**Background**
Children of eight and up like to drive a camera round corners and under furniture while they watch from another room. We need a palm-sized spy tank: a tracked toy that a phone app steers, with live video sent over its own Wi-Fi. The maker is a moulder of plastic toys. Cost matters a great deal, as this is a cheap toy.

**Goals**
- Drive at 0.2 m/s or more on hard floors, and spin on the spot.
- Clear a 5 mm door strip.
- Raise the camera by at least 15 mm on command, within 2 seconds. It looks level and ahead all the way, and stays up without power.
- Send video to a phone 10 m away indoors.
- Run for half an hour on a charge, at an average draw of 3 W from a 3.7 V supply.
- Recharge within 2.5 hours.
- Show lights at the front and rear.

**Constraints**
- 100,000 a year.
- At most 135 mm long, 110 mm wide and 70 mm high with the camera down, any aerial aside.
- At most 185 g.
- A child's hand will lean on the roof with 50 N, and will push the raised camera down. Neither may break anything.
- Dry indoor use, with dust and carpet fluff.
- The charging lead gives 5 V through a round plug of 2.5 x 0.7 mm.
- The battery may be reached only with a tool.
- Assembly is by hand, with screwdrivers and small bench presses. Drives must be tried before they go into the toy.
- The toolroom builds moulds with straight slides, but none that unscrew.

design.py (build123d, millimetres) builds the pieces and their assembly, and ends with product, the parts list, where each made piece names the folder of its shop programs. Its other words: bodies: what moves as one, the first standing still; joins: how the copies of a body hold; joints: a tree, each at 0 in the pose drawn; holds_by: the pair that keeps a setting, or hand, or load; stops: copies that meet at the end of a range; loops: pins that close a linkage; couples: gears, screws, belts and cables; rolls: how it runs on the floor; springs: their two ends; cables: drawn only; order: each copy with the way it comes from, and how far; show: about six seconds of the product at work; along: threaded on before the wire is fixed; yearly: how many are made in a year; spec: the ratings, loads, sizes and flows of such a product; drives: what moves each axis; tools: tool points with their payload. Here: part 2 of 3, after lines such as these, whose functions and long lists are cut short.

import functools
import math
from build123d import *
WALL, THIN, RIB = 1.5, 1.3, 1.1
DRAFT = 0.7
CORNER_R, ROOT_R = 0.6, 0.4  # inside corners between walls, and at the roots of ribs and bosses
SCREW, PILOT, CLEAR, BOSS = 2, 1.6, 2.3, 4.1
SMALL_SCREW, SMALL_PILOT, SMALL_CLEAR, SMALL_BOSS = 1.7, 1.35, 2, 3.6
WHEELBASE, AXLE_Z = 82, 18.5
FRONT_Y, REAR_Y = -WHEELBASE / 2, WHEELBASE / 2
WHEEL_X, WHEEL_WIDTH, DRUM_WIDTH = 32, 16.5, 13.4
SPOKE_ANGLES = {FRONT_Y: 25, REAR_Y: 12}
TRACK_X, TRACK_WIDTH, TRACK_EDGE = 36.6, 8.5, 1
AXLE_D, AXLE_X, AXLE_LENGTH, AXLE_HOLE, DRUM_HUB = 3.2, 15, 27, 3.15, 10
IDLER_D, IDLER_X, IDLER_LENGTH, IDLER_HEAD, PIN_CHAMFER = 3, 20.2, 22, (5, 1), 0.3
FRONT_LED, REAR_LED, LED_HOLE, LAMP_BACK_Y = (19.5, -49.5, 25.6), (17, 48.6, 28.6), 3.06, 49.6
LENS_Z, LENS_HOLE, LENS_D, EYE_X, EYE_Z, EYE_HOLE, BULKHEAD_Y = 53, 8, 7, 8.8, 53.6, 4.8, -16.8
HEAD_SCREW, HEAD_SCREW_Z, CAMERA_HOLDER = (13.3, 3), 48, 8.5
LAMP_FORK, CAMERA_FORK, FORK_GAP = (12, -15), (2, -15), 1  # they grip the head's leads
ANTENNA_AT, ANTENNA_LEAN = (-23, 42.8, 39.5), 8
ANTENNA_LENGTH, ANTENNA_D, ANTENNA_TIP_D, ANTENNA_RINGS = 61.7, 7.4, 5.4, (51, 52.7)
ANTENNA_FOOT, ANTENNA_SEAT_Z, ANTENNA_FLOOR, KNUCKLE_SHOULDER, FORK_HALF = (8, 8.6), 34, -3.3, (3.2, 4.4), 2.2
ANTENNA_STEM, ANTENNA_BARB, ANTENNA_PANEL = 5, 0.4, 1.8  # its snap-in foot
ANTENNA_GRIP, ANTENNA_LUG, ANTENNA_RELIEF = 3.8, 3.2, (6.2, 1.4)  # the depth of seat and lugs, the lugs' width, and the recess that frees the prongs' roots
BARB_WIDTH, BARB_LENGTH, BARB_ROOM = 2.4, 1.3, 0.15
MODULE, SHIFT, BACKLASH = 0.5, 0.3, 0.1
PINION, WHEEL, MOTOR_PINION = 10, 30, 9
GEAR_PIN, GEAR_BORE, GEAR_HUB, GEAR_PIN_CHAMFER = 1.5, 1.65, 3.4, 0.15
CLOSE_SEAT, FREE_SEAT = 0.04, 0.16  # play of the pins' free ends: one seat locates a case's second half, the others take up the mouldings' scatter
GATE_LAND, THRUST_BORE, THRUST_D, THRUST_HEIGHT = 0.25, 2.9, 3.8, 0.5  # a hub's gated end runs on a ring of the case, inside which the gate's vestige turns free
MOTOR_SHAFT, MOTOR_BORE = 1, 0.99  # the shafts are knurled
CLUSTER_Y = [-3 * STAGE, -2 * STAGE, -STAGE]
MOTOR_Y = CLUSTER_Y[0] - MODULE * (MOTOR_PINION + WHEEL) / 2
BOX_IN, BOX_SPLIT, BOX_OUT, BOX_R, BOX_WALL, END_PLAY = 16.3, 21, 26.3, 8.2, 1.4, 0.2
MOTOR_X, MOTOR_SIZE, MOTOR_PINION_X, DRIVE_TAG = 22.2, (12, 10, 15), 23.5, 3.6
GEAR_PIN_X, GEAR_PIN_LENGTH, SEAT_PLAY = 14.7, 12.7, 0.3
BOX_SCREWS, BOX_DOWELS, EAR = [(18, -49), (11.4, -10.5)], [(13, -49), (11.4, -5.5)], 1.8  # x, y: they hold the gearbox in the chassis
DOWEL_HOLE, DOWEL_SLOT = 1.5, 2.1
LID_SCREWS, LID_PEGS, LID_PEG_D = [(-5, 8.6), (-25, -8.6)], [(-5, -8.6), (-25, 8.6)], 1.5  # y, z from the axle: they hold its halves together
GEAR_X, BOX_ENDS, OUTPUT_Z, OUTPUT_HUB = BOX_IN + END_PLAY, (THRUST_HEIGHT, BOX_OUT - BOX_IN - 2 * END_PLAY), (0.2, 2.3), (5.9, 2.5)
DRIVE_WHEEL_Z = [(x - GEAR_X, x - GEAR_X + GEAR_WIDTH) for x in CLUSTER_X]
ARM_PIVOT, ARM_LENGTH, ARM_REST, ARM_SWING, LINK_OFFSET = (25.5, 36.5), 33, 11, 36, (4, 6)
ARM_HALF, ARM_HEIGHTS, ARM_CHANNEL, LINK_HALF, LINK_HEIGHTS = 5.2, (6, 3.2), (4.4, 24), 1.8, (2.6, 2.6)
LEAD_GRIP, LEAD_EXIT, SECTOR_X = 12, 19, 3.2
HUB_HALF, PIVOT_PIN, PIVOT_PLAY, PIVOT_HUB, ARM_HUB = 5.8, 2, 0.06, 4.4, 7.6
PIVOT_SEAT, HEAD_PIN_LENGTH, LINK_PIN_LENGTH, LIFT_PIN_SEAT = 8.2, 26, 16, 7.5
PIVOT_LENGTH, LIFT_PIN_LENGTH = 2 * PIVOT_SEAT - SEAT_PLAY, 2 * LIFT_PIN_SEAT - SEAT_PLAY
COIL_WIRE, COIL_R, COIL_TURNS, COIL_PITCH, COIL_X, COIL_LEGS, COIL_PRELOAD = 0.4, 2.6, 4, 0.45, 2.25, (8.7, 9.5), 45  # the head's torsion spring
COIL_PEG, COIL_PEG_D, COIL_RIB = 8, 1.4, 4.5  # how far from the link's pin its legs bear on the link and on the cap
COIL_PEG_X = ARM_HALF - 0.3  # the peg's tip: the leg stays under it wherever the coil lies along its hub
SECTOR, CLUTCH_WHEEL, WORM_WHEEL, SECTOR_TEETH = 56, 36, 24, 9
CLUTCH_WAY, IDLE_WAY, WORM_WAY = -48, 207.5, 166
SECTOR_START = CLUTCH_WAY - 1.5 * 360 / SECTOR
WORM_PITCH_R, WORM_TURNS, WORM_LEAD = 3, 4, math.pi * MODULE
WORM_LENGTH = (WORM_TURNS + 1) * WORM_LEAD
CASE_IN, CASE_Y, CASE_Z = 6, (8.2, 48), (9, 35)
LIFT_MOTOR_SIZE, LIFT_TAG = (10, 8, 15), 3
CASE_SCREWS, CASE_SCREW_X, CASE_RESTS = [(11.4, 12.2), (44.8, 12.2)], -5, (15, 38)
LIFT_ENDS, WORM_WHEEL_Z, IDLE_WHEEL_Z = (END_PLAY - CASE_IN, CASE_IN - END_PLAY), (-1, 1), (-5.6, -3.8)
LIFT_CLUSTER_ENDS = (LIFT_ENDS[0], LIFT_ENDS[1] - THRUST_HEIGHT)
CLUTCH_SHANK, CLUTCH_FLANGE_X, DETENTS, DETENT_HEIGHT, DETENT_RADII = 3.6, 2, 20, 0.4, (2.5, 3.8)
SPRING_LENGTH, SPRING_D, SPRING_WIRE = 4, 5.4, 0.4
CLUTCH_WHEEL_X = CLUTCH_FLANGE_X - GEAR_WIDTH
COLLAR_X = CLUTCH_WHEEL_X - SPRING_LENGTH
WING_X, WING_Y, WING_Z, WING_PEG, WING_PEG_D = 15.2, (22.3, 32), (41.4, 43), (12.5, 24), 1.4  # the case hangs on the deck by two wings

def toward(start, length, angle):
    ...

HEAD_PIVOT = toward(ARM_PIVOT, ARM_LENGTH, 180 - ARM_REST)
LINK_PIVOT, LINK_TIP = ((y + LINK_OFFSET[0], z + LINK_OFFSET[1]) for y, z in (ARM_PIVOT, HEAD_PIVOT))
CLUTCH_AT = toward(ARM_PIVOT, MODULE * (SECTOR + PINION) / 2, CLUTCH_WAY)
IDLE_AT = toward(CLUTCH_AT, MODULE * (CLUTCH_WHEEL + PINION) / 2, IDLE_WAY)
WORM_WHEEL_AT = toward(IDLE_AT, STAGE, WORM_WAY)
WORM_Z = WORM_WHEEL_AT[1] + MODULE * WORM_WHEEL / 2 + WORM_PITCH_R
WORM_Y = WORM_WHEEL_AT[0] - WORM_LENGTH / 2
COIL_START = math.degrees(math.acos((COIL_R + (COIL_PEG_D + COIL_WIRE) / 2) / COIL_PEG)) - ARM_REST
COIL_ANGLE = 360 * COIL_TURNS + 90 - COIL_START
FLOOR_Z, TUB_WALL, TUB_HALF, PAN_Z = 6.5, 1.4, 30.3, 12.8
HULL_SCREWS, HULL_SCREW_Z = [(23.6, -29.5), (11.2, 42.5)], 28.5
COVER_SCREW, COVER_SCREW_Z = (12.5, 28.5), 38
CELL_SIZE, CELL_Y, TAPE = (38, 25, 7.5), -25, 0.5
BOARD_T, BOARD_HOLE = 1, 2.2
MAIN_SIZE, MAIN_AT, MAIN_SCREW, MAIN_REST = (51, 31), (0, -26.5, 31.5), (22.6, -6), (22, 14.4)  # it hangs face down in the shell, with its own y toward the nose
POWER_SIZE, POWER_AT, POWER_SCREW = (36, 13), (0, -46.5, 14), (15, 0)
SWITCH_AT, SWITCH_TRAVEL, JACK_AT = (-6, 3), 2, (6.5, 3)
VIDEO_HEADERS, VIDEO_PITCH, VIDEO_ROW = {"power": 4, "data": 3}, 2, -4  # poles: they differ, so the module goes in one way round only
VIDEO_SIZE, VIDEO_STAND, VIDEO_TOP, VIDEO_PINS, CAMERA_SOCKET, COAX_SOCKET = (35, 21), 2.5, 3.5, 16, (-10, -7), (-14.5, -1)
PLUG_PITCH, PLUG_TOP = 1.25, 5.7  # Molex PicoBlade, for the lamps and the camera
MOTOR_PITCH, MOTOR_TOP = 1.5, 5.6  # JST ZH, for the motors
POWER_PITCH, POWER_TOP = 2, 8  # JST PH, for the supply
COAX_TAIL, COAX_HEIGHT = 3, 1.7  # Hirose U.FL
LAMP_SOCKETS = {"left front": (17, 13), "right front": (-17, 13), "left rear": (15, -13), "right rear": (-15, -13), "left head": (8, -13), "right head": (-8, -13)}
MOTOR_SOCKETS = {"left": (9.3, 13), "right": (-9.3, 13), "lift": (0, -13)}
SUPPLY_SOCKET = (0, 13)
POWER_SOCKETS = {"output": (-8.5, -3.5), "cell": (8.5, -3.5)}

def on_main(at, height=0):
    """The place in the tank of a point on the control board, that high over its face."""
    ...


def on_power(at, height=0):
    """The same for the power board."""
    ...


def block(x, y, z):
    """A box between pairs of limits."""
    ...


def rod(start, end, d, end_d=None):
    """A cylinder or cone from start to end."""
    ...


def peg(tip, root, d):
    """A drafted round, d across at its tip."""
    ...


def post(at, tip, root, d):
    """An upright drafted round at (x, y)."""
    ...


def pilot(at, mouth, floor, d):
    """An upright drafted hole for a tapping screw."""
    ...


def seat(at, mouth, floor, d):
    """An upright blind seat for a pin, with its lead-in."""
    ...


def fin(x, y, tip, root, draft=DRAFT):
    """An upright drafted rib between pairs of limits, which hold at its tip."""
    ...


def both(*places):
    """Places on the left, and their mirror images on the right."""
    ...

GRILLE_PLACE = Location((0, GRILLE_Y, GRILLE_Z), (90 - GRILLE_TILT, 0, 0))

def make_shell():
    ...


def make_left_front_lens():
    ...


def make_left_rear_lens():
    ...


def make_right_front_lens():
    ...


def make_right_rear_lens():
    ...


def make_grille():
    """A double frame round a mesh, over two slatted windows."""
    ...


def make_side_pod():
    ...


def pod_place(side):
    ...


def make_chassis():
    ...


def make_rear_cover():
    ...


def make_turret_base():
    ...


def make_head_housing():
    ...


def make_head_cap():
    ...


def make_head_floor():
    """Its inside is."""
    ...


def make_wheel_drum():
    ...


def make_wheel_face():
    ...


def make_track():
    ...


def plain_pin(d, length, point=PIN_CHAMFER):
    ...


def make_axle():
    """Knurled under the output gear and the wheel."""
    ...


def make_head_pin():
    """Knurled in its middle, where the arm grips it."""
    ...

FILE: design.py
def make_link_pin():
    """Knurled in its middle, where the link grips it."""
    return plain_pin(PIVOT_PIN, LINK_PIN_LENGTH)


def make_pivot_pin():
    """Carries the lift's arm or link; knurled where the case's left half grips it."""
    return plain_pin(PIVOT_PIN, PIVOT_LENGTH)


def make_gear_pin():
    """Knurled where the gear case grips it."""
    return plain_pin(GEAR_PIN, GEAR_PIN_LENGTH, GEAR_PIN_CHAMFER)


def make_lift_gear_pin():
    """Knurled where the case's left half grips it."""
    return plain_pin(GEAR_PIN, LIFT_PIN_LENGTH, GEAR_PIN_CHAMFER)


def make_idler_pin():
    """Hardened and tempered, and knurled at its tip."""
    with BuildPart() as pin:
        Cylinder(IDLER_D / 2, IDLER_LENGTH, align=(Align.CENTER, Align.CENTER, Align.MIN))
        chamfer(pin.edges().sort_by(Axis.Z)[0], PIN_CHAMFER)
        with Locations((0, 0, IDLER_LENGTH)):
            Cylinder(IDLER_HEAD[0] / 2, IDLER_HEAD[1], align=(Align.CENTER, Align.CENTER, Align.MIN))
        chamfer(pin.edges().sort_by(Axis.Z)[-1], PIN_CHAMFER)
    return pin.part


# ======== Gears, all: z runs along the axis, and a tooth points to +x

def gear_outline(teeth, shift=None):
    """Involute teeth of 20 degrees; pinions are shifted out and wheels in."""
    shift = (SHIFT if teeth < 17 else -SHIFT) if shift is None else shift
    pitch_r, angle = MODULE * teeth / 2, math.radians(20)
    base, root, tip = pitch_r * math.cos(angle), pitch_r + MODULE * (shift - 1.25), pitch_r + MODULE * (shift + (0.9 if teeth < 17 else 1))
    involute = lambda a: math.tan(a) - a
    thickness = MODULE * (math.pi / 2 + 2 * shift * math.tan(angle)) - BACKLASH / 2
    half = lambda r: math.degrees(thickness / 2 / pitch_r + involute(angle) - involute(math.acos(min(base / r, 1))))
    start, edges = max(base, root), []
    for k in range(teeth):
        point = lambda r, side, k=k: toward((0, 0), r, 360 * k / teeth + side * half(r))
        for side in (-1, 1):
            edges.append(Edge.make_three_point_arc(*(point(r, side) for r in (start, (start + tip) / 2, tip))))
            if root < base:
                edges.append(Edge.make_line(point(root, side), point(start, side)))
        edges += [Edge.make_line(point(tip, -1), point(tip, 1)), Edge.make_line(point(root, 1), point(root, -1, k + 1))]
    return Face(Wire(edges))


def teeth_between(teeth, z, shift=None):
    return Solid.extrude(gear_outline(teeth, shift).moved(Pos(0, 0, z[0])), (0, 0, z[1] - z[0]))


def thrust_ring(at, floor, way):
    """Stands on a case's floor round a gear's pin."""
    top, foot = (*at, floor + way * THRUST_HEIGHT), (*at, floor - way * 0.2)
    return peg(top, foot, THRUST_D).cut(peg(foot, top, THRUST_BORE))


def cluster(wheel, wheel_z, pinion_z, ends, hubs, shift=None, bore=GEAR_BORE):
    """A wheel and its pinion on a hub, whose ends run against the case. hubs: its diameter at each end."""
    with BuildPart() as gear:
        add(teeth_between(wheel, wheel_z, shift))
        if pinion_z:
            add(teeth_between(PINION, pinion_z))
        add([post((0, 0), end, sum(wheel_z) / 2, hub) for end, hub in zip(ends, hubs)])
        add(rod((0, 0, ends[0]), (0, 0, ends[1]), bore), mode=Mode.SUBTRACT)
    return gear.part


def drive_cluster(stage):
    low, high = DRIVE_WHEEL_Z[stage]
    return cluster(WHEEL, (low, high), (max(low - 2.8, BOX_ENDS[0]), low), BOX_ENDS, (THRUST_D, GEAR_HUB))


def make_first_gear():
    return drive_cluster(0)


def make_second_gear():
    return drive_cluster(1)


def make_third_gear():
    return drive_cluster(2)


def make_output_gear():
    return cluster(WHEEL, OUTPUT_Z, None, (0, OUTPUT_HUB[1]), [OUTPUT_HUB[0]] * 2, bore=AXLE_HOLE)


def shaft_bore(length):
    """The bore for a motor's shaft, with its lead-in."""
    return [rod((0, 0, 0), (0, 0, length), MOTOR_BORE), rod((0, 0, 0), (0, 0, 0.3), MOTOR_SHAFT + 0.4, MOTOR_BORE)]


def make_motor_pinion():
    with BuildPart() as pinion:
        add(teeth_between(MOTOR_PINION, (0, 2.3)))
        add(shaft_bore(3), mode=Mode.SUBTRACT)
    return pinion.part


def make_worm_wheel():
    return cluster(WORM_WHEEL, WORM_WHEEL_Z, (LIFT_ENDS[0], WORM_WHEEL_Z[0]), LIFT_CLUSTER_ENDS, (GEAR_HUB, THRUST_D), shift=0)


def make_lift_gear():
    return cluster(WHEEL, IDLE_WHEEL_Z, (IDLE_WHEEL_Z[1], CLUTCH_FLANGE_X + 0.1), LIFT_CLUSTER_ENDS, (GEAR_HUB, THRUST_D))


def make_worm():
    """One start, right-handed, with blunt ends; its lead angle of under 5 degrees holds the head up without power."""
    flank, root, tip = math.tan(math.radians(20)), WORM_PITCH_R - 1.25 * MODULE, WORM_PITCH_R + MODULE
    half = lambda r: WORM_LEAD / 4 - 0.03 - (r - WORM_PITCH_R) * flank
    section = Face(Wire.make_polygon([(r, 0, side * half(r)) for r, side in ((root - 0.2, -1), (tip, -1), (tip, 1), (root - 0.2, 1))]))
    turn = Solid.sweep(section, Wire([Edge.make_helix(WORM_LEAD, WORM_LEAD, WORM_PITCH_R)]), is_frenet=True)
    with BuildPart() as worm:
        add(rod((0, 0, 0), (0, 0, WORM_LENGTH), 2 * root).rotate(Axis.Z, 45))
        for k in range(WORM_TURNS):
            add(turn.moved(Pos(0, 0, (k + 0.5) * WORM_LEAD)))
        add(shaft_bore(WORM_LENGTH), mode=Mode.SUBTRACT)
    return worm.part


def detents(play=0.0):
    """An unbroken ring of V teeth under the clutch's flange, so that the clutch always comes to rest in mesh."""
    foot, crest = (math.tan(math.radians(share * 360 / DETENTS)) for share in (0.46, 0.04))
    top, tip = CLUTCH_FLANGE_X, CLUTCH_FLANGE_X - DETENT_HEIGHT
    tooth = Solid.make_loft([Wire.make_polygon([(r, -r * foot, top), (r, -r * crest, tip), (r, r * crest, tip), (r, r * foot, top)])
                             for r in (DETENT_RADII[0] - play, DETENT_RADII[1] + play)], True)
    return [tooth.rotate(Axis.Z, 360 * k / DETENTS) for k in range(DETENTS)]


def make_clutch_pinion():
    with BuildPart() as pinion:
        add(teeth_between(PINION, (CLUTCH_FLANGE_X + 0.9, LIFT_ENDS[1])))
        add([rod((0, 0, CLUTCH_FLANGE_X), (0, 0, CLUTCH_FLANGE_X + 0.9), 8), *detents()])
        add([post((0, 0), COLLAR_X, CLUTCH_FLANGE_X, CLUTCH_SHANK + 0.2), rod((0, 0, LIFT_ENDS[0]), (0, 0, COLLAR_X), CLUTCH_SHANK - 0.2)])
        add(rod((0, 0, -7), (0, 0, 7), GEAR_BORE), mode=Mode.SUBTRACT)
    return pinion.part


def make_clutch_wheel():
    with BuildPart() as wheel:
        add(teeth_between(CLUTCH_WHEEL, (CLUTCH_WHEEL_X, CLUTCH_FLANGE_X)))
        add([rod((0, 0, -1), (0, 0, 3), CLUTCH_SHANK + 0.5), *detents(0.15)], mode=Mode.SUBTRACT)
    return wheel.part


def make_clutch_collar():
    """Pressed up to the shank's shoulder; the case's wall keeps it from coming off."""
    with BuildPart() as collar:
        with BuildSketch():
            Circle(3.1)
            Circle((CLUTCH_SHANK - 0.25) / 2, mode=Mode.SUBTRACT)
        extrude(amount=COLLAR_X - LIFT_ENDS[0] - 0.1)
    return collar.part


def make_clutch_spring():
    with BuildPart() as spring:
        with BuildSketch():
            Circle(SPRING_D / 2)
            Circle(SPRING_D / 2 - SPRING_WIRE, mode=Mode.SUBTRACT)
        extrude(amount=SPRING_LENGTH)
    return spring.part


# ======== Track gearbox: its gears go onto pins that stand in the case, and the lid shuts them in.
# A piece's x runs toward the tank's tail, its y upward, its z outward; the right box is the left one turned over.

def gear_room(floor, grow=0.0):
    """The room round the four wheels from the halves' joint to a floor."""
    end = floor + math.copysign(grow, floor - BOX_SPLIT)
    first, *others = (post((x, 0), end, BOX_SPLIT, 2 * (BOX_R + grow)) for x in (*CLUSTER_Y, 0))
    return first.fuse(*others)


def motor_room(floor, grow=0.0):
    """The same for the motor's can."""
    wide, flat, long = MOTOR_SIZE
    end = floor + math.copysign(grow, floor - BOX_SPLIT)
    with BuildPart() as room:
        with BuildSketch(Plane.XY.offset(end)):
            with Locations((MOTOR_Y, 0)):
                RectangleRounded(flat + 0.04 + 2 * grow, wide + 0.04 + 2 * grow, 2.5 + grow)
        extrude(amount=BOX_SPLIT - end, taper=-0.55)
    return room.part


def pinion_room(grow=0.0):
    return post((MOTOR_Y, 0), BOX_OUT + grow, BOX_SPLIT, 2 * (3.8 + grow))


def terminal_window(grow=0.0):
    back = MOTOR_X - MOTOR_SIZE[2]
    return fin((MOTOR_Y - 2.4 - grow, MOTOR_Y + 2.4 + grow), (-4.6 - grow, 4.6 + grow), back - 3, back + 1)


def ear_holes():
    """The holes for the chassis' screws and dowels. The dowel by the axle locates the box; the front one stands in a slot, and only sets it square."""
    (slot_x, slot_y), rear_dowel = BOX_DOWELS
    with BuildPart() as slot:
        with BuildSketch(Plane.XZ.offset(EAR / 2)):
            with Locations((slot_y, slot_x)):
                SlotOverall(DOWEL_SLOT, DOWEL_HOLE)
        extrude(amount=-20 - EAR / 2)
    return [slot.solid(), *(rod((y, -EAR / 2, x), (y, 20, x), d) for places, d in ((BOX_SCREWS, CLEAR), ([rear_dowel], DOWEL_HOLE)) for x, y in places)]


def make_gear_case():
    back, outside = MOTOR_X - MOTOR_SIZE[2] - 0.05, BOX_IN - BOX_WALL
    (front_screw, rear_screw), (front_dowel, rear_dowel) = BOX_SCREWS, BOX_DOWELS
    with BuildPart() as case:
        add(gear_room(BOX_IN, BOX_WALL))
        add([post(at, outside, BOX_SPLIT, SMALL_BOSS) for at in LID_SCREWS])
        add([post(at, BOX_SPLIT - BOX_WALL, BOX_SPLIT, SMALL_BOSS) for at in LID_PEGS])
        add(gear_room(BOX_IN), mode=Mode.SUBTRACT)
        add(motor_room(back, THIN))
        add(fin((front_screw[1] - 2.6, MOTOR_Y), (-EAR / 2 + 0.05, EAR / 2 - 0.05), front_dowel[0] - 2, BOX_SPLIT, 0.55))
        add(fin((rear_screw[1] - 2.6, rear_dowel[1] + 1.9), (-EAR / 2 + 0.03, EAR / 2 - 0.03), rear_screw[0] - 2.5, outside + 0.2, 0.55))
        add([motor_room(back), terminal_window()], mode=Mode.SUBTRACT)
        add(ear_holes(), mode=Mode.SUBTRACT)
        for x in CLUSTER_Y:
            add([post((x, 0), GEAR_PIN_X - 0.8, outside + 0.2, 3.8), thrust_ring((x, 0), BOX_IN, 1)])
            add(seat((x, 0), BOX_IN, GEAR_PIN_X, GEAR_PIN - 0.03), mode=Mode.SUBTRACT)
        add(seat((0, 0), BOX_IN, outside, AXLE_D + 0.1), mode=Mode.SUBTRACT)
        add([post(at, outside, BOX_SPLIT, SMALL_CLEAR - 0.1) for at in LID_SCREWS], mode=Mode.SUBTRACT)
        add([cut for at in LID_PEGS for cut in seat(at, BOX_SPLIT, BOX_SPLIT - BOX_WALL, LID_PEG_D + 0.15)], mode=Mode.SUBTRACT)
    return case.part


def make_gear_lid():
    outside, face, pin_end = BOX_OUT + BOX_WALL, MOTOR_X + 0.05, GEAR_PIN_X + GEAR_PIN_LENGTH + SEAT_PLAY
    with BuildPart() as lid:
        add([gear_room(BOX_OUT, BOX_WALL), motor_room(face, THIN + 0.12), pinion_room(BOX_WALL)])
        add([post(at, BOX_SPLIT + 5.4, BOX_SPLIT, SMALL_BOSS) for at in LID_SCREWS])
        add([post(at, BOX_SPLIT + BOX_WALL, BOX_SPLIT, SMALL_BOSS) for at in LID_PEGS])
        add([rod((*at, BOX_SPLIT - BOX_WALL), (*at, BOX_SPLIT), LID_PEG_D) for at in LID_PEGS])
        add([post((x, 0), outside + 0.7, outside - 0.2, d) for x, d in [(0, 5.6)] + [(x, 3.8) for x in CLUSTER_Y]])
        add([gear_room(BOX_OUT), motor_room(face), pinion_room()], mode=Mode.SUBTRACT)
        # A rib that keeps the output gear, and with it the axle, from sliding out; it bears outside the gate's vestige
        add(fin((AXLE_D / 2 + GATE_LAND + 0.4, 5.5), (-RIB / 2, RIB / 2), GEAR_X + OUTPUT_HUB[1] + END_PLAY, BOX_OUT + 0.2))
        for x, play in zip(CLUSTER_Y, (FREE_SEAT, FREE_SEAT, CLOSE_SEAT)):  # the third gear's pin, which bears most, has the close seat
            add(seat((x, 0), BOX_OUT, pin_end, GEAR_PIN + play), mode=Mode.SUBTRACT)
        add(seat((0, 0), BOX_OUT, outside + 0.7, AXLE_D + 0.1), mode=Mode.SUBTRACT)
        add([pilot(at, BOX_SPLIT, BOX_SPLIT + 4.6, SMALL_PILOT) for at in LID_SCREWS], mode=Mode.SUBTRACT)
    return lid.part


# ======== Lift: a piece's x runs toward the tank's tail, its y upward, its z across the tank

def case_outline(inset):
    (front, rear), (low, high) = CASE_Y, CASE_Z
    face = Face(Wire.make_polygon([(front + inset, low + inset), (rear - inset, low + inset), (rear - inset, high - inset), (front + inset, high - inset)]))
    face = face.fillet_2d(10 - inset, [max(face.vertices(), key=lambda v: v.X + v.Y)])
    return face.fillet_2d(3 - inset, face.vertices().sort_by(Axis.Y)[:2])


def wing_holes():
    """The holes for the rear cover's screw and the deck's peg."""
    return [rod((y, WING_Z[0] - 0.2, x), (y, 60, x), d) for (x, y), d in ((COVER_SCREW, CLEAR), (WING_PEG, WING_PEG_D + 0.1))]


def motor_cup(grow):
    """The wall round the lift's motor."""
    wide, flat, long = LIFT_MOTOR_SIZE
    half = wide / 2 + grow - 0.07
    return fin((CASE_Y[0] - long - grow, CASE_Y[0] + 0.5), (WORM_Z - half, WORM_Z + half), flat / 2 + grow, 0)


def lift_case(left):
    """Half of the lift's case. The left half grips the pins, and takes the screws' threads and the arm's stop."""
    wide, flat, long = LIFT_MOTOR_SIZE
    front, outer = CASE_Y[0], CASE_IN + THIN
    fit = lambda at: -0.02 if left else CLOSE_SEAT if at == ARM_PIVOT else FREE_SEAT
    room = Solid.extrude_taper(case_outline(1.15), (0, 0, CASE_IN), DRAFT)
    cradle = fin((front - long - 0.05, front - 0.02), (WORM_Z - wide / 2 - 0.03, WORM_Z + wide / 2 + 0.03), flat / 2 + 0.03, -1)
    with BuildPart() as case:
        extrude(case_outline(0), outer, dir=(0, 0, 1), taper=DRAFT)
        chamfer(case.faces().sort_by(Axis.Z)[-1].edges(), 0.6)  # leads it in between the chassis' screw wells
        add(motor_cup(THIN))
        add(room.fillet(CORNER_R, room.edges().group_by(Axis.Z)[-1]), mode=Mode.SUBTRACT)
        add(cradle.fillet(CORNER_R, cradle.edges().group_by(Axis.Z)[-1].filter_by(Axis.X)), mode=Mode.SUBTRACT)
        add(fin((front + 1.4, 41.5), (CASE_Z[1] - 3, 45), CASE_IN - 0.01, -1), mode=Mode.SUBTRACT)  # open at the top, for the arm
        add(rod((front - 1, WORM_Z, 0), (front + 2, WORM_Z, 0), 3.54), mode=Mode.SUBTRACT)
        add(block((front - long - 3, front - long + 1), (WORM_Z - 4, WORM_Z + 4), (-1, 2)), mode=Mode.SUBTRACT)  # window for the motor's terminals
        # The cheek that carries the pins of the arm and the link, and the wing that ties it to the deck
        with BuildSketch(Plane.XY.offset(CASE_IN)) as cheek:
            (y, z), start = LINK_PIVOT, WING_Y[0] - 0.1
            Polygon((start, CASE_Z[1] - 2), (y + 6, CASE_Z[1] - 2), (y + 2.8, z + 3), (y - 3, z + 3), (start, WING_Z[1] + 0.4), align=None)
            fillet(cheek.vertices().sort_by(Axis.Y)[3:], 2)
        extrude(amount=THIN)
        add(fin((WING_Y[0] + 0.1, WING_Y[1]), (WING_Z[0] + 0.04, WING_Z[1] - 0.04), WING_X, outer - 0.2, 0.55))
        add(wing_holes(), mode=Mode.SUBTRACT)
        # Blind seats, which shut all pins in
        for places, floor, pin, boss in (((ARM_PIVOT, LINK_PIVOT), PIVOT_SEAT, PIVOT_PIN, 4.6), ((CLUTCH_AT, IDLE_AT, WORM_WHEEL_AT), LIFT_PIN_SEAT, GEAR_PIN, 3.8)):
            add([post(at, floor + 0.8, outer - 0.3, boss) for at in places])
            add([cut for at in places for cut in seat(at, CASE_IN - 0.02, floor, pin + fit(at))], mode=Mode.SUBTRACT)
        add([post(at, 0, CASE_IN + 0.2, 4.3 if left else 5) for at in CASE_SCREWS])
        if left:
            add([pilot(at, 0, CASE_IN, SMALL_PILOT) for at in CASE_SCREWS], mode=Mode.SUBTRACT)
            add([thrust_ring(at, CASE_IN, -1) for at in (IDLE_AT, WORM_WHEEL_AT)])
            add(fin((11.3, 12.9), (-7, -0.04), SECTOR_X, CASE_IN + 0.2).moved(Location(ARM_PIVOT, (0, 0, SECTOR_START - ARM_SWING))))
        else:
            add([cut for at in CASE_SCREWS for cut in (post(at, outer, 0, SMALL_CLEAR - 0.1), post(at, -CASE_SCREW_X, outer, 3.5))], mode=Mode.SUBTRACT)
            mirror(about=Plane.XY, mode=Mode.REPLACE)
    return case.part


def make_left_lift_case():
    return lift_case(True)


def make_right_lift_case():
    return lift_case(False)


ALONG_LEVER, LEVER_TIP = Rot(0, 0, 180 - ARM_REST), toward((0, 0), ARM_LENGTH, 180 - ARM_REST)


def lever_bar(heights, face_z, back_z, reach=(0, ARM_LENGTH), inset=0.0, taper=DRAFT):
    """A bar from the pivot toward the head's hinge, drafted from its face; heights: at the pivot and at the hinge."""
    edge = [(s, (heights[0] + (heights[1] - heights[0]) * s / ARM_LENGTH) / 2 - inset) for s in reach]
    with BuildPart() as bar:
        with BuildSketch(Plane.XY.offset(face_z)):
            Polygon(*[(s, -half) for s, half in edge], *edge[::-1], align=None)
        extrude(amount=back_z - face_z, taper=taper)
    return bar.part.moved(ALONG_LEVER)


def arm_channel(side):
    """The groove in each side of the arm in which the head's leads lie, with a throat that grips them."""
    channel = lever_bar(ARM_HEIGHTS, side * 0.8, side * ARM_HALF, ARM_CHANNEL, THIN, -DRAFT)
    jaws = [fin((LEAD_GRIP - RIB / 2, LEAD_GRIP + RIB / 2), (way * (FORK_GAP / 2 + 0.03), way * 3), side * ARM_HALF, 0, 0.55).moved(ALONG_LEVER) for way in (1, -1)]
    return channel.cut(*jaws)


def lead_exit(side):
    """Where the leads leave the groove, the arm's upper flange is cut back."""
    floor = lambda s: THIN - (ARM_HEIGHTS[0] + (ARM_HEIGHTS[1] - ARM_HEIGHTS[0]) * s / ARM_LENGTH) / 2 + 0.1
    face = Face(Wire.make_polygon([(LEAD_EXIT, -floor(LEAD_EXIT)), (LEAD_EXIT, -4), (ARM_LENGTH, -4), (ARM_LENGTH, -floor(ARM_LENGTH))]))
    return Solid.extrude(face.moved(Pos(0, 0, side * 3.2)), (0, 0, side * 3)).moved(ALONG_LEVER)


def gripping_bore():
    """Grips the knurl of the hinge's pin in the middle, and is drafted from there."""
    d = PIVOT_PIN - 0.03
    return [rod((*LEVER_TIP, -1.4), (*LEVER_TIP, 1.4), d), *(post(LEVER_TIP, side * 1.4, side * ARM_HALF, d) for side in (1, -1))]


def pivot_bore():
    """Runs on its pin at both ends."""
    return [cut for side in (1, -1) for cut in seat((0, 0), side * HUB_HALF, 0, PIVOT_PIN + PIVOT_PLAY)]


def make_lift_arm():
    with BuildPart() as arm:
        add([lever_bar(ARM_HEIGHTS, SECTOR_X, side * ARM_HALF) for side in (1, -1)])
        add([cut for side in (1, -1) for cut in (arm_channel(side), lead_exit(side))], mode=Mode.SUBTRACT)
        add([post(at, side * half, SECTOR_X, d) for at, half, d in (((0, 0), HUB_HALF, ARM_HUB), (LEVER_TIP, ARM_HALF, PIVOT_HUB)) for side in (1, -1)])
        with BuildSketch(Plane.XY.offset(SECTOR_X)):  # toothed sector, with a root as wide as the hub
            step, root = 360 / SECTOR, ARM_HUB / 2 - 0.1
            start, end = SECTOR_START, SECTOR_START + SECTOR_TEETH * step
            add(gear_outline(SECTOR).rotate(Axis.Z, start + step / 2))
            corners = [(root, start - 70), (11, start), (20, start), (20, end), (13, end), (root, end + 70)]
            Polygon(*(toward((0, 0), r, angle) for r, angle in corners), align=None, mode=Mode.INTERSECT)
        extrude(amount=HUB_HALF - SECTOR_X - 0.2)
        add(pivot_bore() + gripping_bore(), mode=Mode.SUBTRACT)
    return arm.part


def make_lift_link():
    """Keeps the head level."""
    with BuildPart() as link:
        add(lever_bar(LINK_HEIGHTS, LINK_HALF, -LINK_HALF))
        add([post(at, side * half, LINK_HALF, PIVOT_HUB - 0.2) for at, half in (((0, 0), HUB_HALF), (LEVER_TIP, ARM_HALF)) for side in (1, -1)])
        add(post(toward(LEVER_TIP, COIL_PEG, -ARM_REST), COIL_PEG_X, LINK_HALF, COIL_PEG_D))  # for the spring's leg
        add(pivot_bore() + gripping_bore(), mode=Mode.SUBTRACT)
    return link.part


def make_head_spring():
    """Sits on the link's hub and tips the head back with 3 to 5 mN m, which shuts the play of all four pivots."""
    rise, r = COIL_PITCH * COIL_ANGLE / 360, COIL_WIRE / 2
    first, last = toward((0, 0), COIL_R, COIL_START), (0, COIL_R)
    with BuildPart() as spring:
        with BuildSketch(Plane.XY.offset(-r - 0.01)):
            Circle(COIL_R + r + 0.01)
            Circle(COIL_R - r - 0.01, mode=Mode.SUBTRACT)
        extrude(amount=rise + COIL_WIRE + 0.02)
        add(rod((*first, 0), (*toward(first, COIL_LEGS[0], COIL_START - 90), 0), COIL_WIRE))
        add(rod((*last, rise), (*toward(last, COIL_LEGS[1], 180), rise), COIL_WIRE))
    return spring.part


# ======== Circuit boards

def board(size, screw, notch_y=None):
    with BuildPart() as part:
        with BuildSketch() as outline:
            Rectangle(*size)
            if notch_y is not None:  # round the hull's front screw wells
                with Locations(*both((size[0] / 2, notch_y))):
                    Rectangle(11.4, 7.6, mode=Mode.SUBTRACT)
            fillet(outline.vertices(), 1)
            with Locations(*both(screw)):
                Circle(BOARD_HOLE / 2, mode=Mode.SUBTRACT)
        extrude(amount=BOARD_T)
    return part.part


def make_control_board():
    return board(MAIN_SIZE, MAIN_SCREW, MAIN_AT[1] - HULL_SCREWS[0][1])


def make_power_board():
    return board(POWER_SIZE, POWER_SCREW)


# ======== Bought parts

@functools.cache
def tapping_screw(d, length):
    with BuildPart() as screw:
        with BuildSketch(Plane.XZ):
            Polygon((0, -length), (0.1 * d, -length), (d / 2, 0.8 * d - length), (d / 2, 0), (0.95 * d, 0), (0.95 * d, 0.48 * d), (0.65 * d, 0.83 * d), (0, 0.83 * d), align=None)
        revolve(axis=Axis.Z)
        with BuildSketch(Plane.XY.offset(0.4 * d)):
            Rectangle(d, 0.22 * d)
            Rectangle(0.22 * d, d)
        extrude(amount=d, mode=Mode.SUBTRACT)
    return screw.part


def motor_can(size, nose, terminal):
    """A flat can with its face at z = 0, its flats toward x and two solder tags at its back."""
    wide, flat, long = size
    with BuildPart() as can:
        with BuildSketch():
            Circle(wide / 2)
            Rectangle(flat, wide + 1, mode=Mode.INTERSECT)
        extrude(amount=-long)
        add([rod((0, 0, 0), (0, 0, 0.7), nose), rod((0, 0, -long - 0.8), (0, 0, -long), 3.4)])
        with Locations((0, terminal, -long - 1.1), (0, -terminal, -long - 1.1)):
            Box(1.4, 0.3, 2.2)
        add([rod((0, 0, -long), (0, 0, 1), MOTOR_SHAFT + 0.06), rod((0, 0, 2 - long), (0, 0, -1), flat - 1.6)], mode=Mode.SUBTRACT)
    return can.part


def motor_shaft(size, reach):
    with BuildPart() as shaft:
        add([rod((0, 0, 0.1 - size[2]), (0, 0, reach), MOTOR_SHAFT), rod((0, 0, 2.1 - size[2]), (0, 0, -1.1), size[1] - 2)])
    return shaft.part


def make_drive_motor():
    return motor_can(MOTOR_SIZE, 4, DRIVE_TAG)


def make_drive_rotor():
    return motor_shaft(MOTOR_SIZE, 3.8)


def make_lift_motor():
    return motor_can(LIFT_MOTOR_SIZE, 3.5, LIFT_TAG)


def make_lift_rotor():
    return motor_shaft(LIFT_MOTOR_SIZE, 10)


def make_led():
    with BuildPart() as led:
        add([rod((0, 0, 0), (0, 0, 1), 3.8), rod((0, 0, 1), (0, 0, 5.16), 3)])
        fillet(led.edges().sort_by(Axis.Z)[-1], 1.45)
        with Locations((1.25, 0, -2), (-1.25, 0, -2)):
            Box(0.5, 0.5, 4)
    return led.part


def make_camera():
    """Lens barrel, square holder and sensor board; it looks along z."""
    half = CAMERA_HOLDER / 2
    with BuildPart() as camera:
        add([block((-half, half), (-half, half), (-3, 0)), block((-5, 5), (-5, 5), (-3.8, -3)), rod((0, 0, 0), (0, 0, 5.6), LENS_D)])
        add(rod((0, 0, 4.6), (0, 0, 5.6), 2.6, 5.6), mode=Mode.SUBTRACT)
        with Locations((0, 0, 3.2)):
            Sphere(1.8)
    return camera.part


def make_video_module():
    (long, wide), top = VIDEO_SIZE, VIDEO_TOP
    with BuildPart() as module:
        add(block((-long / 2, long / 2), (-wide / 2, wide / 2), (VIDEO_STAND, top)))
        for x, poles in zip((-VIDEO_PINS, VIDEO_PINS), VIDEO_HEADERS.values()):  # pin headers
            add(block((x - 1, x + 1), (VIDEO_ROW, VIDEO_ROW + poles * VIDEO_PITCH), (0, VIDEO_STAND)))
        add(block((-4, 15), (-8, 8), (top, top + 2.2)))  # shield
        add(picoblade_socket(4).moved(Location((*CAMERA_SOCKET, top))))
        add(rod((*COAX_SOCKET, top), (*COAX_SOCKET, top + 1.25), 2))
    return module.part

def make_cell():
    with BuildPart() as cell:
        Box(*CELL_SIZE, align=(Align.CENTER, Align.CENTER, Align.MIN))
        fillet(cell.edges().filter_by(Axis.Y), 2)
    return cell.part


def make_foam_tape():
    with BuildPart() as tape:
        Box(30, 18, TAPE, align=(Align.CENTER, Align.CENTER, Align.MIN))
    return tape.part


def make_switch():
    with BuildPart() as switch:
        add(block((-4.3, 4.3), (-1.85, 1.85), (-3.9, 0)))
        add(block((-SWITCH_TRAVEL / 2 - 0.75, SWITCH_TRAVEL / 2 + 0.75), (-0.8, 0.8), (-4, -2)), mode=Mode.SUBTRACT)
    return switch.part


def make_switch_knob():
    with BuildPart() as knob:
        add(block((-0.75, 0.75), (-0.75, 0.75), (-7.9, -2.02)))
    return knob.part


def make_charging_socket():
    """For a round DC plug of 2.5 x 0.7 mm."""
    with BuildPart() as socket:
        add([block((-2.6, 2.6), (-2.6, 2.6), (-6, 0)), rod((0, 0, -7.4), (0, 0, -6), 4.4)])
        add(rod((0, 0, -8), (0, 0, -0.8), 2.7), mode=Mode.SUBTRACT)
        add(rod((0, 0, -6.5), (0, 0, -0.5), 0.65))
    return socket.part


def picoblade_socket(poles):
    half = (poles - 1) * PLUG_PITCH / 2
    with BuildPart() as socket:
        add(block((-half - 1.5, half + 1.5), (-1.6, 1.6), (0, 4.2)))
        add([block((-half - 1, half + 1), (-1.1, 1.1), (1.5, 5)), block((-0.4, 0.4), (1, 2), (1.5, 5))], mode=Mode.SUBTRACT)  # keyed
    return socket.part


def picoblade_plug(poles):
    half = (poles - 1) * PLUG_PITCH / 2
    with BuildPart() as plug:
        add([block((-half - 1.01, half + 1.01), (-1.11, 1.11), (1.5, PLUG_TOP)), block((-0.35, 0.35), (1, 1.5), (1.6, PLUG_TOP))])
    return plug.part


def make_socket():
    return picoblade_socket(2)


def make_plug():
    return picoblade_plug(2)


def make_camera_plug():
    return picoblade_plug(4)


def make_coax_plug():
    with BuildPart() as plug:
        add([rod((0, 0, 0.4), (0, 0, 2.4), 2.7), block((-COAX_TAIL, 0), (-0.8, 0.8), (COAX_HEIGHT - 0.6, COAX_HEIGHT + 0.6))])
        add(rod((0, 0, 0), (0, 0, 1.25), 1.98), mode=Mode.SUBTRACT)
    return plug.part


def make_motor_socket():
    with BuildPart() as socket:
        add(block((-2.25, 2.25), (-1.75, 1.75), (0, 4.5)))
        add([block((-1.8, 1.8), (-1.3, 1.3), (1.2, 5)), block((-0.4, 0.4), (1, 2), (1.2, 5))], mode=Mode.SUBTRACT)  # keyed
    return socket.part


def make_motor_plug():
    with BuildPart() as plug:
        add([block((-1.81, 1.81), (-1.31, 1.31), (1.2, 4.8)), block((-2.25, 2.25), (-1.7, 1.7), (4.8, MOTOR_TOP)), block((-0.35, 0.35), (1, 1.7), (1.3, 4.8))])
    return plug.part


def make_power_socket():
    with BuildPart() as socket:
        add(block((-2.95, 2.95), (-2.25, 2.25), (0, 6)))
        add([block((-2.45, 2.45), (-1.7, 1.7), (1.2, 7)), block((-0.6, 0.6), (-3, -1), (1.2, 7))], mode=Mode.SUBTRACT)  # keyed
    return socket.part


def make_power_plug():
    with BuildPart() as plug:
        add([block((-2.46, 2.46), (-1.71, 1.71), (1.2, 7)), block((-2.9, 2.9), (-2.25, 2.25), (7, POWER_TOP)), block((-0.5, 0.5), (-2.2, -1), (1.3, 7))])
    return plug.part


def make_antenna_base():
    """The stock antenna's foot, with its origin on the hinge. Its fork squeezes the tongue by two stub rivets, and the coax runs between them."""
    foot = ANTENNA_SEAT_Z - ANTENNA_AT[2]
    root, under = foot + ANTENNA_RELIEF[1], foot - ANTENNA_GRIP - BARB_ROOM
    with BuildPart() as base:
        with BuildSketch(Plane.XY.offset(foot)):
            RectangleRounded(*ANTENNA_FOOT, 1.5)
        extrude(amount=9, taper=1)
        with BuildSketch(Plane.YZ):
            with BuildLine():
                top = toward((0, 0), KNUCKLE_SHOULDER[0] - 0.02, 90 + ANTENNA_LEAN)
                stop = [toward(top, reach, 180 + ANTENNA_LEAN) for reach in (5, 0)]
                Polyline((3.15, 0), (3.25, ANTENNA_FLOOR), (5, ANTENNA_FLOOR), (5, foot), (stop[0][0], foot), *stop)
                RadiusArc(top, (3.15, 0), 3.17)
            make_face()
        extrude(amount=5, both=True, mode=Mode.INTERSECT)
        add(block((-FORK_HALF, FORK_HALF), (-2.8, 6), (ANTENNA_FLOOR, 5)), mode=Mode.SUBTRACT)
        add([rod((side * 0.8, 0, 0), (side * 3, 0, 0), 1.6) for side in (1, -1)])
        add([rod((side * 3, 0, 0), (side * 4.15, 0, 0), 2.8) for side in (1, -1)])
        # A slit stem, rooted in a recess, with two barbs that snap in under the deck's lugs; the coax comes down through its middle
        add(rod((0, 0, foot), (0, 0, root), ANTENNA_RELIEF[0]), mode=Mode.SUBTRACT)
        barb = rod((0, 0, under), (0, 0, under - BARB_LENGTH), ANTENNA_STEM + 2 * ANTENNA_BARB, ANTENNA_STEM - 0.6)
        add([rod((0, 0, under), (0, 0, root), ANTENNA_STEM), barb & block((-4, 4), (-BARB_WIDTH / 2, BARB_WIDTH / 2), (-12, 0))])
        add([block((-1, 1), (-2.8, 2.8), (-12, root)), rod((0, 0, root), (0, 0, ANTENNA_FLOOR), 1)], mode=Mode.SUBTRACT)
    return base.part


def make_antenna_sleeve():
    """The stock antenna's stick: tongue, shoulder and bonded sleeve as one, with the dipole inside it."""
    (low, high), r = KNUCKLE_SHOULDER, ANTENNA_TIP_D / 2
    with BuildPart() as sleeve:
        with BuildSketch(Plane.XZ):
            with BuildLine():
                Polyline((0, ANTENNA_LENGTH), (0, low), (ANTENNA_D / 2, low), (3.45, 40), (2.8, ANTENNA_RINGS[0] - 0.6), (r, ANTENNA_LENGTH - r))
                RadiusArc((r, ANTENNA_LENGTH - r), (0, ANTENNA_LENGTH), -r)
            make_face()
            with Locations([(r + 0.2, z) for z in ANTENNA_RINGS] + [(ANTENNA_D / 2 + 0.25, high)]):
                Circle(0.4, mode=Mode.SUBTRACT)
        revolve(axis=Axis.Z)
        with BuildSketch(Plane.YZ):
            with BuildLine():
                Polyline((2.35, 0), (2.5, low), (-2.5, low), (-2.35, 0))
                ThreePointArc((-2.35, 0), (0, -2.35), (2.35, 0))
            make_face()
        extrude(amount=FORK_HALF + 0.01, both=True)
        add([rod((-3, 0, 0), (3, 0, 0), 1.7), block((-0.7, 0.7), (-3, 3), (-3, low))], mode=Mode.SUBTRACT)
    return sleeve.part


# ======== Places

def along_x(x, at, spin=0):
    """For a piece whose z runs across the tank at (y, z)."""
    return Location(Plane((x, *at), x_dir=(0, 1, 0), z_dir=(1, 0, 0))) * Rot(0, 0, spin)


def along_y(at, way, spin=0):
    return Location(Plane(at, x_dir=(1, 0, 0), z_dir=(0, way, 0))) * Rot(0, 0, spin)


def meshed(spin, teeth, mate_teeth, way):
    """The turn of a gear that lies in the direction way from one that is turned by spin."""
    return way + 180 + 180 / mate_teeth - (spin - way) * teeth / mate_teeth


SIDES = [Pos(0, 0, AXLE_Z), Pos(0, 0, AXLE_Z) * Rot(0, 180, 0)]  # left, right
BOXES = [side * along_x(0, (REAR_Y, 0)) for side in SIDES]
WHEELS = [(side, y) for y in (REAR_Y, FRONT_Y) for side in SIDES]
DRIVE_SPINS = [0]  # output gear, third, second and first gear, motor pinion
for pinion in (PINION, PINION, PINION, MOTOR_PINION):
    DRIVE_SPINS.append(meshed(DRIVE_SPINS[-1], WHEEL, pinion, 180))
CLUTCH_SPIN = meshed(SECTOR_START + 180 / SECTOR, SECTOR, PINION, CLUTCH_WAY)
IDLE_SPIN = meshed(CLUTCH_SPIN, CLUTCH_WHEEL, PINION, IDLE_WAY)
WORM_WHEEL_SPIN = meshed(IDLE_SPIN, WHEEL, PINION, WORM_WAY)
WORM_SPIN = 90 - 360 * (WORM_WHEEL_AT[0] - WORM_Y - math.radians(WORM_WHEEL_SPIN - 90) * MODULE * WORM_WHEEL / 2) / WORM_LEAD
LIFT_MOTOR_AT = (0, CASE_Y[0] - 0.04, WORM_Z)
ANTENNA = Location(ANTENNA_AT, (ANTENNA_LEAN, 0, 0))
UPSIDE_DOWN = Rot(180, 0, 0)
CELL_Z = FLOOR_Z + TUB_WALL + TAPE
MAIN_FACE, POWER_FACE = Location(on_main((0, 0))) * UPSIDE_DOWN, Location(on_power((0, 0)))
POWER_PLACES = [MAIN_FACE * Pos(SUPPLY_SOCKET), *(POWER_FACE * Pos(at) for at in POWER_SOCKETS.values())]
LEDS = [((side * x, y - way, z), way) for (x, y, z), way in ((FRONT_LED, -1), (REAR_LED, 1), ((EYE_X, BULKHEAD_Y, EYE_Z), -1)) for side in (1, -1)]
SWITCH = on_power(SWITCH_AT, -BOARD_T)

if __name__ == "__main__":
    drum, face, track, pod = make_wheel_drum(), make_wheel_face(), make_track(), make_side_pod()
    axle, idler_pin, pivot_pin, gear_pin, lift_pin = make_axle(), make_idler_pin(), make_pivot_pin(), make_gear_pin(), make_lift_gear_pin()
    case, lid, motor, rotor, pinion = make_gear_case(), make_gear_lid(), make_drive_motor(), make_drive_rotor(), make_motor_pinion()
    first, second, third, output = make_first_gear(), make_second_gear(), make_third_gear(), make_output_gear()
    led, socket, plug = make_led(), make_socket(), make_plug()
    motor_socket, motor_plug, power_socket, power_plug = make_motor_socket(), make_motor_plug(), make_power_socket(), make_power_plug()
    assembly = Compound(children=[
        Location() * make_chassis(),  # Chassis-1
        Location() * make_shell(),  # Shell-1
        *[pod_place(side) * pod for side in (1, -1)],  # Side pod
        Location() * make_left_front_lens(),  # Left front lens-1
        Location() * make_right_front_lens(),  # Right front lens-1
        Location() * make_left_rear_lens(),  # Left rear lens-1
        Location() * make_right_rear_lens(),  # Right rear lens-1
        GRILLE_PLACE * make_grille(),  # Grille-1
        Location() * make_turret_base(),  # Turret base-1
        Location() * make_rear_cover(),  # Rear cover-1
        Location() * make_head_floor(),  # Head floor-1
        Location() * make_head_housing(),  # Head housing-1
        Location() * make_head_cap(),  # Head cap-1
        along_y((0, BULKHEAD_Y, LENS_Z), -1) * make_camera(),  # Camera-1
        *[along_y(at, way) * led for at, way in LEDS],  # LED
        *[side * along_x(WHEEL_X, (y, 0), 90) * drum for side, y in WHEELS],  # Wheel drum
        *[side * along_x(WHEEL_X, (y, 0), SPOKE_ANGLES[y]) * face for side, y in WHEELS],  # Wheel face
        *[side * along_x(TRACK_X, (0, 0)) * track for side in SIDES],  # Track
        *[side * along_x(IDLER_X, (FRONT_Y, 0)) * idler_pin for side in SIDES],  # Idler pin
        *[box * Pos(0, 0, AXLE_X) * axle for box in BOXES],  # Axle
        *[box * case for box in BOXES],  # Gear case
        *[box * lid for box in BOXES],  # Gear lid
        *[box * Location((0, 0, GEAR_X), DRIVE_SPINS[0]) * output for box in BOXES],  # Output gear
        *[box * Location((CLUSTER_Y[2], 0, GEAR_X), DRIVE_SPINS[1]) * third for box in BOXES],  # Third gear
        *[box * Location((CLUSTER_Y[1], 0, GEAR_X), DRIVE_SPINS[2]) * second for box in BOXES],  # Second gear
        *[box * Location((CLUSTER_Y[0], 0, GEAR_X), DRIVE_SPINS[3]) * first for box in BOXES],  # First gear
        *[box * Location((MOTOR_Y, 0, MOTOR_PINION_X), DRIVE_SPINS[4]) * pinion for box in BOXES],  # Motor pinion
        *[box * Pos(MOTOR_Y, 0, MOTOR_X) * motor for box in BOXES],  # Drive motor
        *[box * Pos(MOTOR_Y, 0, MOTOR_X) * rotor for box in BOXES],  # Drive rotor
        *[box * Pos(x, 0, GEAR_PIN_X) * gear_pin for box in BOXES for x in CLUSTER_Y],  # Gear pin
        along_x(0, (0, 0)) * make_left_lift_case(),  # Left lift case-1
        along_x(0, (0, 0)) * make_right_lift_case(),  # Right lift case-1
        along_y(LIFT_MOTOR_AT, 1) * make_lift_motor(),  # Lift motor-1
        along_y(LIFT_MOTOR_AT, 1) * make_lift_rotor(),  # Lift rotor-1
        along_y((0, WORM_Y, WORM_Z), 1, WORM_SPIN) * make_worm(),  # Worm-1
        along_x(0, WORM_WHEEL_AT, WORM_WHEEL_SPIN) * make_worm_wheel(),  # Worm wheel-1
        along_x(0, IDLE_AT, IDLE_SPIN) * make_lift_gear(),  # Lift gear-1
        along_x(0, CLUTCH_AT, CLUTCH_SPIN) * make_clutch_pinion(),  # Clutch pinion-1
        along_x(0, CLUTCH_AT, CLUTCH_SPIN) * make_clutch_wheel(),  # Clutch wheel-1
        along_x(COLLAR_X, CLUTCH_AT) * make_clutch_spring(),  # Clutch spring-1
        along_x(LIFT_ENDS[0] + 0.1, CLUTCH_AT) * make_clutch_collar(),  # Clutch collar-1
        *[along_x(LIFT_PIN_SEAT - LIFT_PIN_LENGTH, at) * lift_pin for at in (WORM_WHEEL_AT, IDLE_AT, CLUTCH_AT)],  # Lift gear pin
        along_x(0, ARM_PIVOT) * make_lift_arm(),  # Lift arm-1
        along_x(0, LINK_PIVOT) * make_lift_link(),  # Lift link-1
        along_x(COIL_X, LINK_TIP) * make_head_spring(),  # Head spring-1
        *[along_x(PIVOT_SEAT - PIVOT_LENGTH, at) * pivot_pin for at in (ARM_PIVOT, LINK_PIVOT)],  # Pivot pin
        along_x(-HEAD_PIN_LENGTH / 2, HEAD_PIVOT) * make_head_pin(),  # Head pin-1
        along_x(-LINK_PIN_LENGTH / 2, LINK_TIP) * make_link_pin(),  # Link pin-1
        Location(ANTENNA_AT) * make_antenna_base(),  # Antenna base-1
        ANTENNA * make_antenna_sleeve(),  # Antenna sleeve-1
        Location((0, CELL_Y, CELL_Z - TAPE)) * make_foam_tape(),  # Foam tape-1
        Location((0, CELL_Y, CELL_Z)) * make_cell(),  # Cell-1
        Location(POWER_AT) * make_power_board(),  # Power board-1
        Location(SWITCH) * make_switch(),  # Switch-1
        Location(SWITCH) * Pos(SWITCH_TRAVEL / 2, 0, 0) * make_switch_knob(),  # Switch knob-1
        Location(on_power(JACK_AT, -BOARD_T)) * make_charging_socket(),  # Charging socket-1
        Location(MAIN_AT) * UPSIDE_DOWN * make_control_board(),  # Control board-1
        MAIN_FACE * make_video_module(),  # Video module-1
        MAIN_FACE * Pos(*CAMERA_SOCKET, VIDEO_TOP) * make_camera_plug(),  # Camera plug-1
        MAIN_FACE * Pos(*COAX_SOCKET, VIDEO_TOP) * make_coax_plug(),  # Coax plug-1
        *[MAIN_FACE * Pos(at) * socket for at in LAMP_SOCKETS.values()],  # Socket
        *[MAIN_FACE * Pos(at) * plug for at in LAMP_SOCKETS.values()],  # Plug
        *[MAIN_FACE * Pos(at) * motor_socket for at in MOTOR_SOCKETS.values()],  # Motor socket
        *[MAIN_FACE * Pos(at) * motor_plug for at in MOTOR_SOCKETS.values()],  # Motor plug
        *[place * power_socket for place in POWER_PLACES],  # Power socket
        *[place * power_plug for place in POWER_PLACES],  # Power plug
        *[Pos(*at, HULL_SCREW_Z - THIN) * UPSIDE_DOWN * tapping_screw(SCREW, 7) for at in both(*HULL_SCREWS)],  # Hull screw
        *[Pos(x, REAR_Y + y, AXLE_Z + EAR / 2) * tapping_screw(SCREW, 7) for x, y in both(*BOX_SCREWS)],  # Gearbox screw
        *[Pos(*at, COVER_SCREW_Z) * UPSIDE_DOWN * tapping_screw(SCREW, 10) for at in both(COVER_SCREW)],  # Cover screw
        *[along_x(CASE_SCREW_X, at) * UPSIDE_DOWN * tapping_screw(SMALL_SCREW, 10) for at in CASE_SCREWS],  # Case screw
        *[box * Pos(*at, BOX_IN - BOX_WALL) * UPSIDE_DOWN * tapping_screw(SMALL_SCREW, 10) for box in BOXES for at in LID_SCREWS],  # Lid screw
        *[Pos(*at, HEAD_SCREW_Z - THIN) * UPSIDE_DOWN * tapping_screw(SMALL_SCREW, 6) for at in both(HEAD_SCREW)],  # Head screw
        *[place * Pos(at) * tapping_screw(SMALL_SCREW, 6) for place, screw in ((MAIN_FACE, MAIN_SCREW), (POWER_FACE, POWER_SCREW)) for at in both(screw)],  # Board screw
    ])


# ======== Wiring, all. The control board hangs in the shell, so the lamps, the lift, the camera and the antenna are plugged in on the bench.
# Only the supply and the two track motors cross to the chassis; their leads are coiled over the cell, and reach with the top lying upside down before the nose.

UP, DOWN, BACK, AHEAD = (0, 0, 1), (0, 0, -1), (0, 1, 0), (0, -1, 0)
BEND, FINE_WIRE, MOTOR_WIRE, SUPPLY_WIRE, COAX = 4.1, 0.5, 0.7, 0.9, 0.81  # the least radius in diameters, and the diameters


def lead(d, colour, way):
    """A cable along (body, corner) pairs, rounded at each corner."""
    bodies, corners = [body for body, corner in way], [Vector(corner) for body, corner in way]
    runs = [(b - a).normalized() for a, b in zip(corners, corners[1:])]
    through = [(bodies[0], corners[0], runs[0])]
    for body, corner, before, after in zip(bodies[1:], corners[1:], runs, runs[1:]):
        reach = max(BEND * d * math.tan(math.radians(before.get_angle(after)) / 2), 0.3)
        through += [(body, corner - before * reach, before), (body, corner + after * reach, after)]
    through.append((bodies[-1], corners[-1], runs[-1]))
    return {"d": d, "finish": colour + " plastic", "through": [[body, [round(v, 2) for v in point], [round(v, 3) for v in run]] for body, point, run in through]}


def pair(d, way, side=1, colours=("red", "black")):
    """Two wires. Each step of the way is a body, a corner on the left side and half the way from wire to wire; the first wire starts toward +x."""
    flip = lambda v: Vector(side * Vector(v).X, Vector(v).Y, Vector(v).Z)
    return [lead(d, colour, [(body, flip(corner) + flip(offset) * sign) for body, corner, offset in way]) for colour, sign in zip(colours, (side, -side))]


def in_hull(*steps):
    return [("hull", corner, offset) for corner, offset in steps]


def wide(half):
    return half, 0, 0


def arm_way(x, entry):
    """Into the arm's groove near the pivot, along it, and over the hinge's hub into the head."""
    on_arm = lambda s, rise=0: (x, *toward(toward(ARM_PIVOT, s, 180 - ARM_REST), rise, 90 - ARM_REST))
    stacked = (0, *toward((0, 0), FINE_WIRE / 2, 90 - ARM_REST))
    return [("arm", on_arm(entry), stacked), ("arm", on_arm(LEAD_EXIT + 2), stacked), ("arm", on_arm(ARM_LENGTH - 3, 3), stacked),
            ("head", (x, HEAD_PIVOT[0] + 0.6, HEAD_PIVOT[1] + 3.3), stacked)]


def nose_loop(x, fork):
    """The slack that the head's hinge takes up, from the hub round the head's nose and back through a fork."""
    u, y = fork
    turn = math.copysign(0.27, u - x)
    return [("head", (x, y - 6.5, 45.2), (-turn / 2, -0.13, 0.22)), ("head", (u, y - 6.5, 45), (turn, -0.27, 0)), ("head", (u, y + 3.5, 45), (turn, 0, 0))]


LEGS, LAMP_PLUG, MOTOR_PLUG, POWER_PLUG, THIN_PAIR = wide(1.25), wide(PLUG_PITCH / 2), wide(MOTOR_PITCH / 2), wide(POWER_PITCH / 2), wide(0.3)
FRONT_LAMP_WAY = in_hull((on_main(LAMP_SOCKETS["left front"], PLUG_TOP), LAMP_PLUG), ((17, -39.5, 18), THIN_PAIR), ((16, -45, 18), THIN_PAIR), ((17.5, -45, 22), wide(0.6)),
                         (Vector(FRONT_LED) + (0, 4.6, -0.25), LEGS))
REAR_LAMP_WAY = in_hull((on_main(LAMP_SOCKETS["left rear"], PLUG_TOP), LAMP_PLUG), ((15, -13.5, 22), THIN_PAIR), ((15, -9.2, 22), THIN_PAIR), ((15, -9.2, 33), THIN_PAIR),
                        ((20, 14, 34.5), THIN_PAIR), ((17, 38, 31), wide(0.6)), (Vector(REAR_LED) + (0, -4.4, 0.25), LEGS))
HEAD_LAMP_WAY = [*in_hull((on_main(LAMP_SOCKETS["left head"], PLUG_TOP), LAMP_PLUG), ((8, -13.5, 22), THIN_PAIR), ((8, -9.2, 22), THIN_PAIR), ((8, -9.2, 31.5), THIN_PAIR),
                          ((12, 10, 31.5), THIN_PAIR), ((12, 10.5, 20), THIN_PAIR), ((12, 15, 20), THIN_PAIR)),
                 ("arm", (11.5, 22, 30), THIN_PAIR), ("arm", (9.8, 18, 37.7), (0.2, 0.2, 0.2)), *arm_way(4.7, 7.8), *nose_loop(4.7, LAMP_FORK), ("head", (EYE_X, BULKHEAD_Y + 4.8, EYE_Z - 0.25), LEGS)]
CAMERA_WAY = [*in_hull((on_main(CAMERA_SOCKET, VIDEO_TOP + PLUG_TOP), LAMP_PLUG), ((-10, -19.5, 19.2), THIN_PAIR), ((-10, -7, 19.2), THIN_PAIR), ((-10, -7, 28.5), THIN_PAIR),
                       ((-10, 10, 28.5), THIN_PAIR), ((-10, 10.5, 20), THIN_PAIR), ((-10, 15, 20), THIN_PAIR)),
              ("arm", (-9.6, 22.5, 30), THIN_PAIR), ("arm", (-8.8, 19.8, 37.4), (0.2, 0.2, 0.2)), *arm_way(-3.7, 6), *nose_loop(-3.7, CAMERA_FORK)[:2], ("head", (CAMERA_FORK[0], -9.8, 45), wide(0.27)), ("head", (0, -9.8, 50), THIN_PAIR),
              ("head", (0, BULKHEAD_Y + 3.8, 50), LAMP_PLUG)]
LIFT_TAGS = (0.7, CASE_Y[0] - LIFT_MOTOR_SIZE[2] - 2, WORM_Z)
LIFT_MOTOR_WAY = in_hull((on_main(MOTOR_SOCKETS["lift"], MOTOR_TOP), MOTOR_PLUG), ((0, -13.5, 18.5), THIN_PAIR), ((0, -9, 18.5), THIN_PAIR), ((5.8, -9.2, 24), (0.2, 0, -0.2)),
                         ((5.8, -9.2, WORM_Z), (0.3, 0, LIFT_TAG)), (LIFT_TAGS, (0, 0, LIFT_TAG)))
DRIVE_TAGS = (MOTOR_X - MOTOR_SIZE[2] - 2, REAR_Y + MOTOR_Y - 0.7, AXLE_Z)
MOTOR_WAY = in_hull((on_main(MOTOR_SOCKETS["left"], MOTOR_TOP), MOTOR_PLUG), ((9.3, -39.5, 18), wide(0.4)), ((9.3, -13, 18), (0.4, -0.4, 0)), ((19, -13, 18), (-0.4, -0.4, 0)),
                    ((19, -36.5, 17.2), (-0.4, 0.4, 0)), ((6.8, -36.5, 16.6), (0.4, 0.4, 0)), ((6.8, -13, 16.6), wide(0.4)), ((5.2, -6, AXLE_Z), (0, 0, DRIVE_TAG)),
                    (DRIVE_TAGS, (0, 0, DRIVE_TAG)))
CELL_WAY = in_hull((on_power(POWER_SOCKETS["cell"], POWER_TOP), POWER_PLUG), ((8.5, -50, 27), wide(0.6)), ((4.2, -43.2, 27), wide(0.6)), ((4.2, -43.2, 17.4), wide(0.6)),
                   ((4.2, CELL_Y - CELL_SIZE[1] / 2 + 2, CELL_Z + CELL_SIZE[2] + 0.3), wide(0.6)))
SUPPLY_WAY = in_hull((on_power(POWER_SOCKETS["output"], POWER_TOP), POWER_PLUG), ((-8.5, -50, 29), wide(0.5)), ((-4.8, -43.2, 29), wide(0.5)), ((-4.8, -43.2, 18), wide(0.5)),
                     ((-4.8, -18, 18), (0.2, 0, 0.5)), ((4.2, -18, 18), (0.2, 0, 0.5)), ((0, -39.5, 18), wide(0.5)), (on_main(SUPPLY_SOCKET, POWER_TOP), POWER_PLUG))
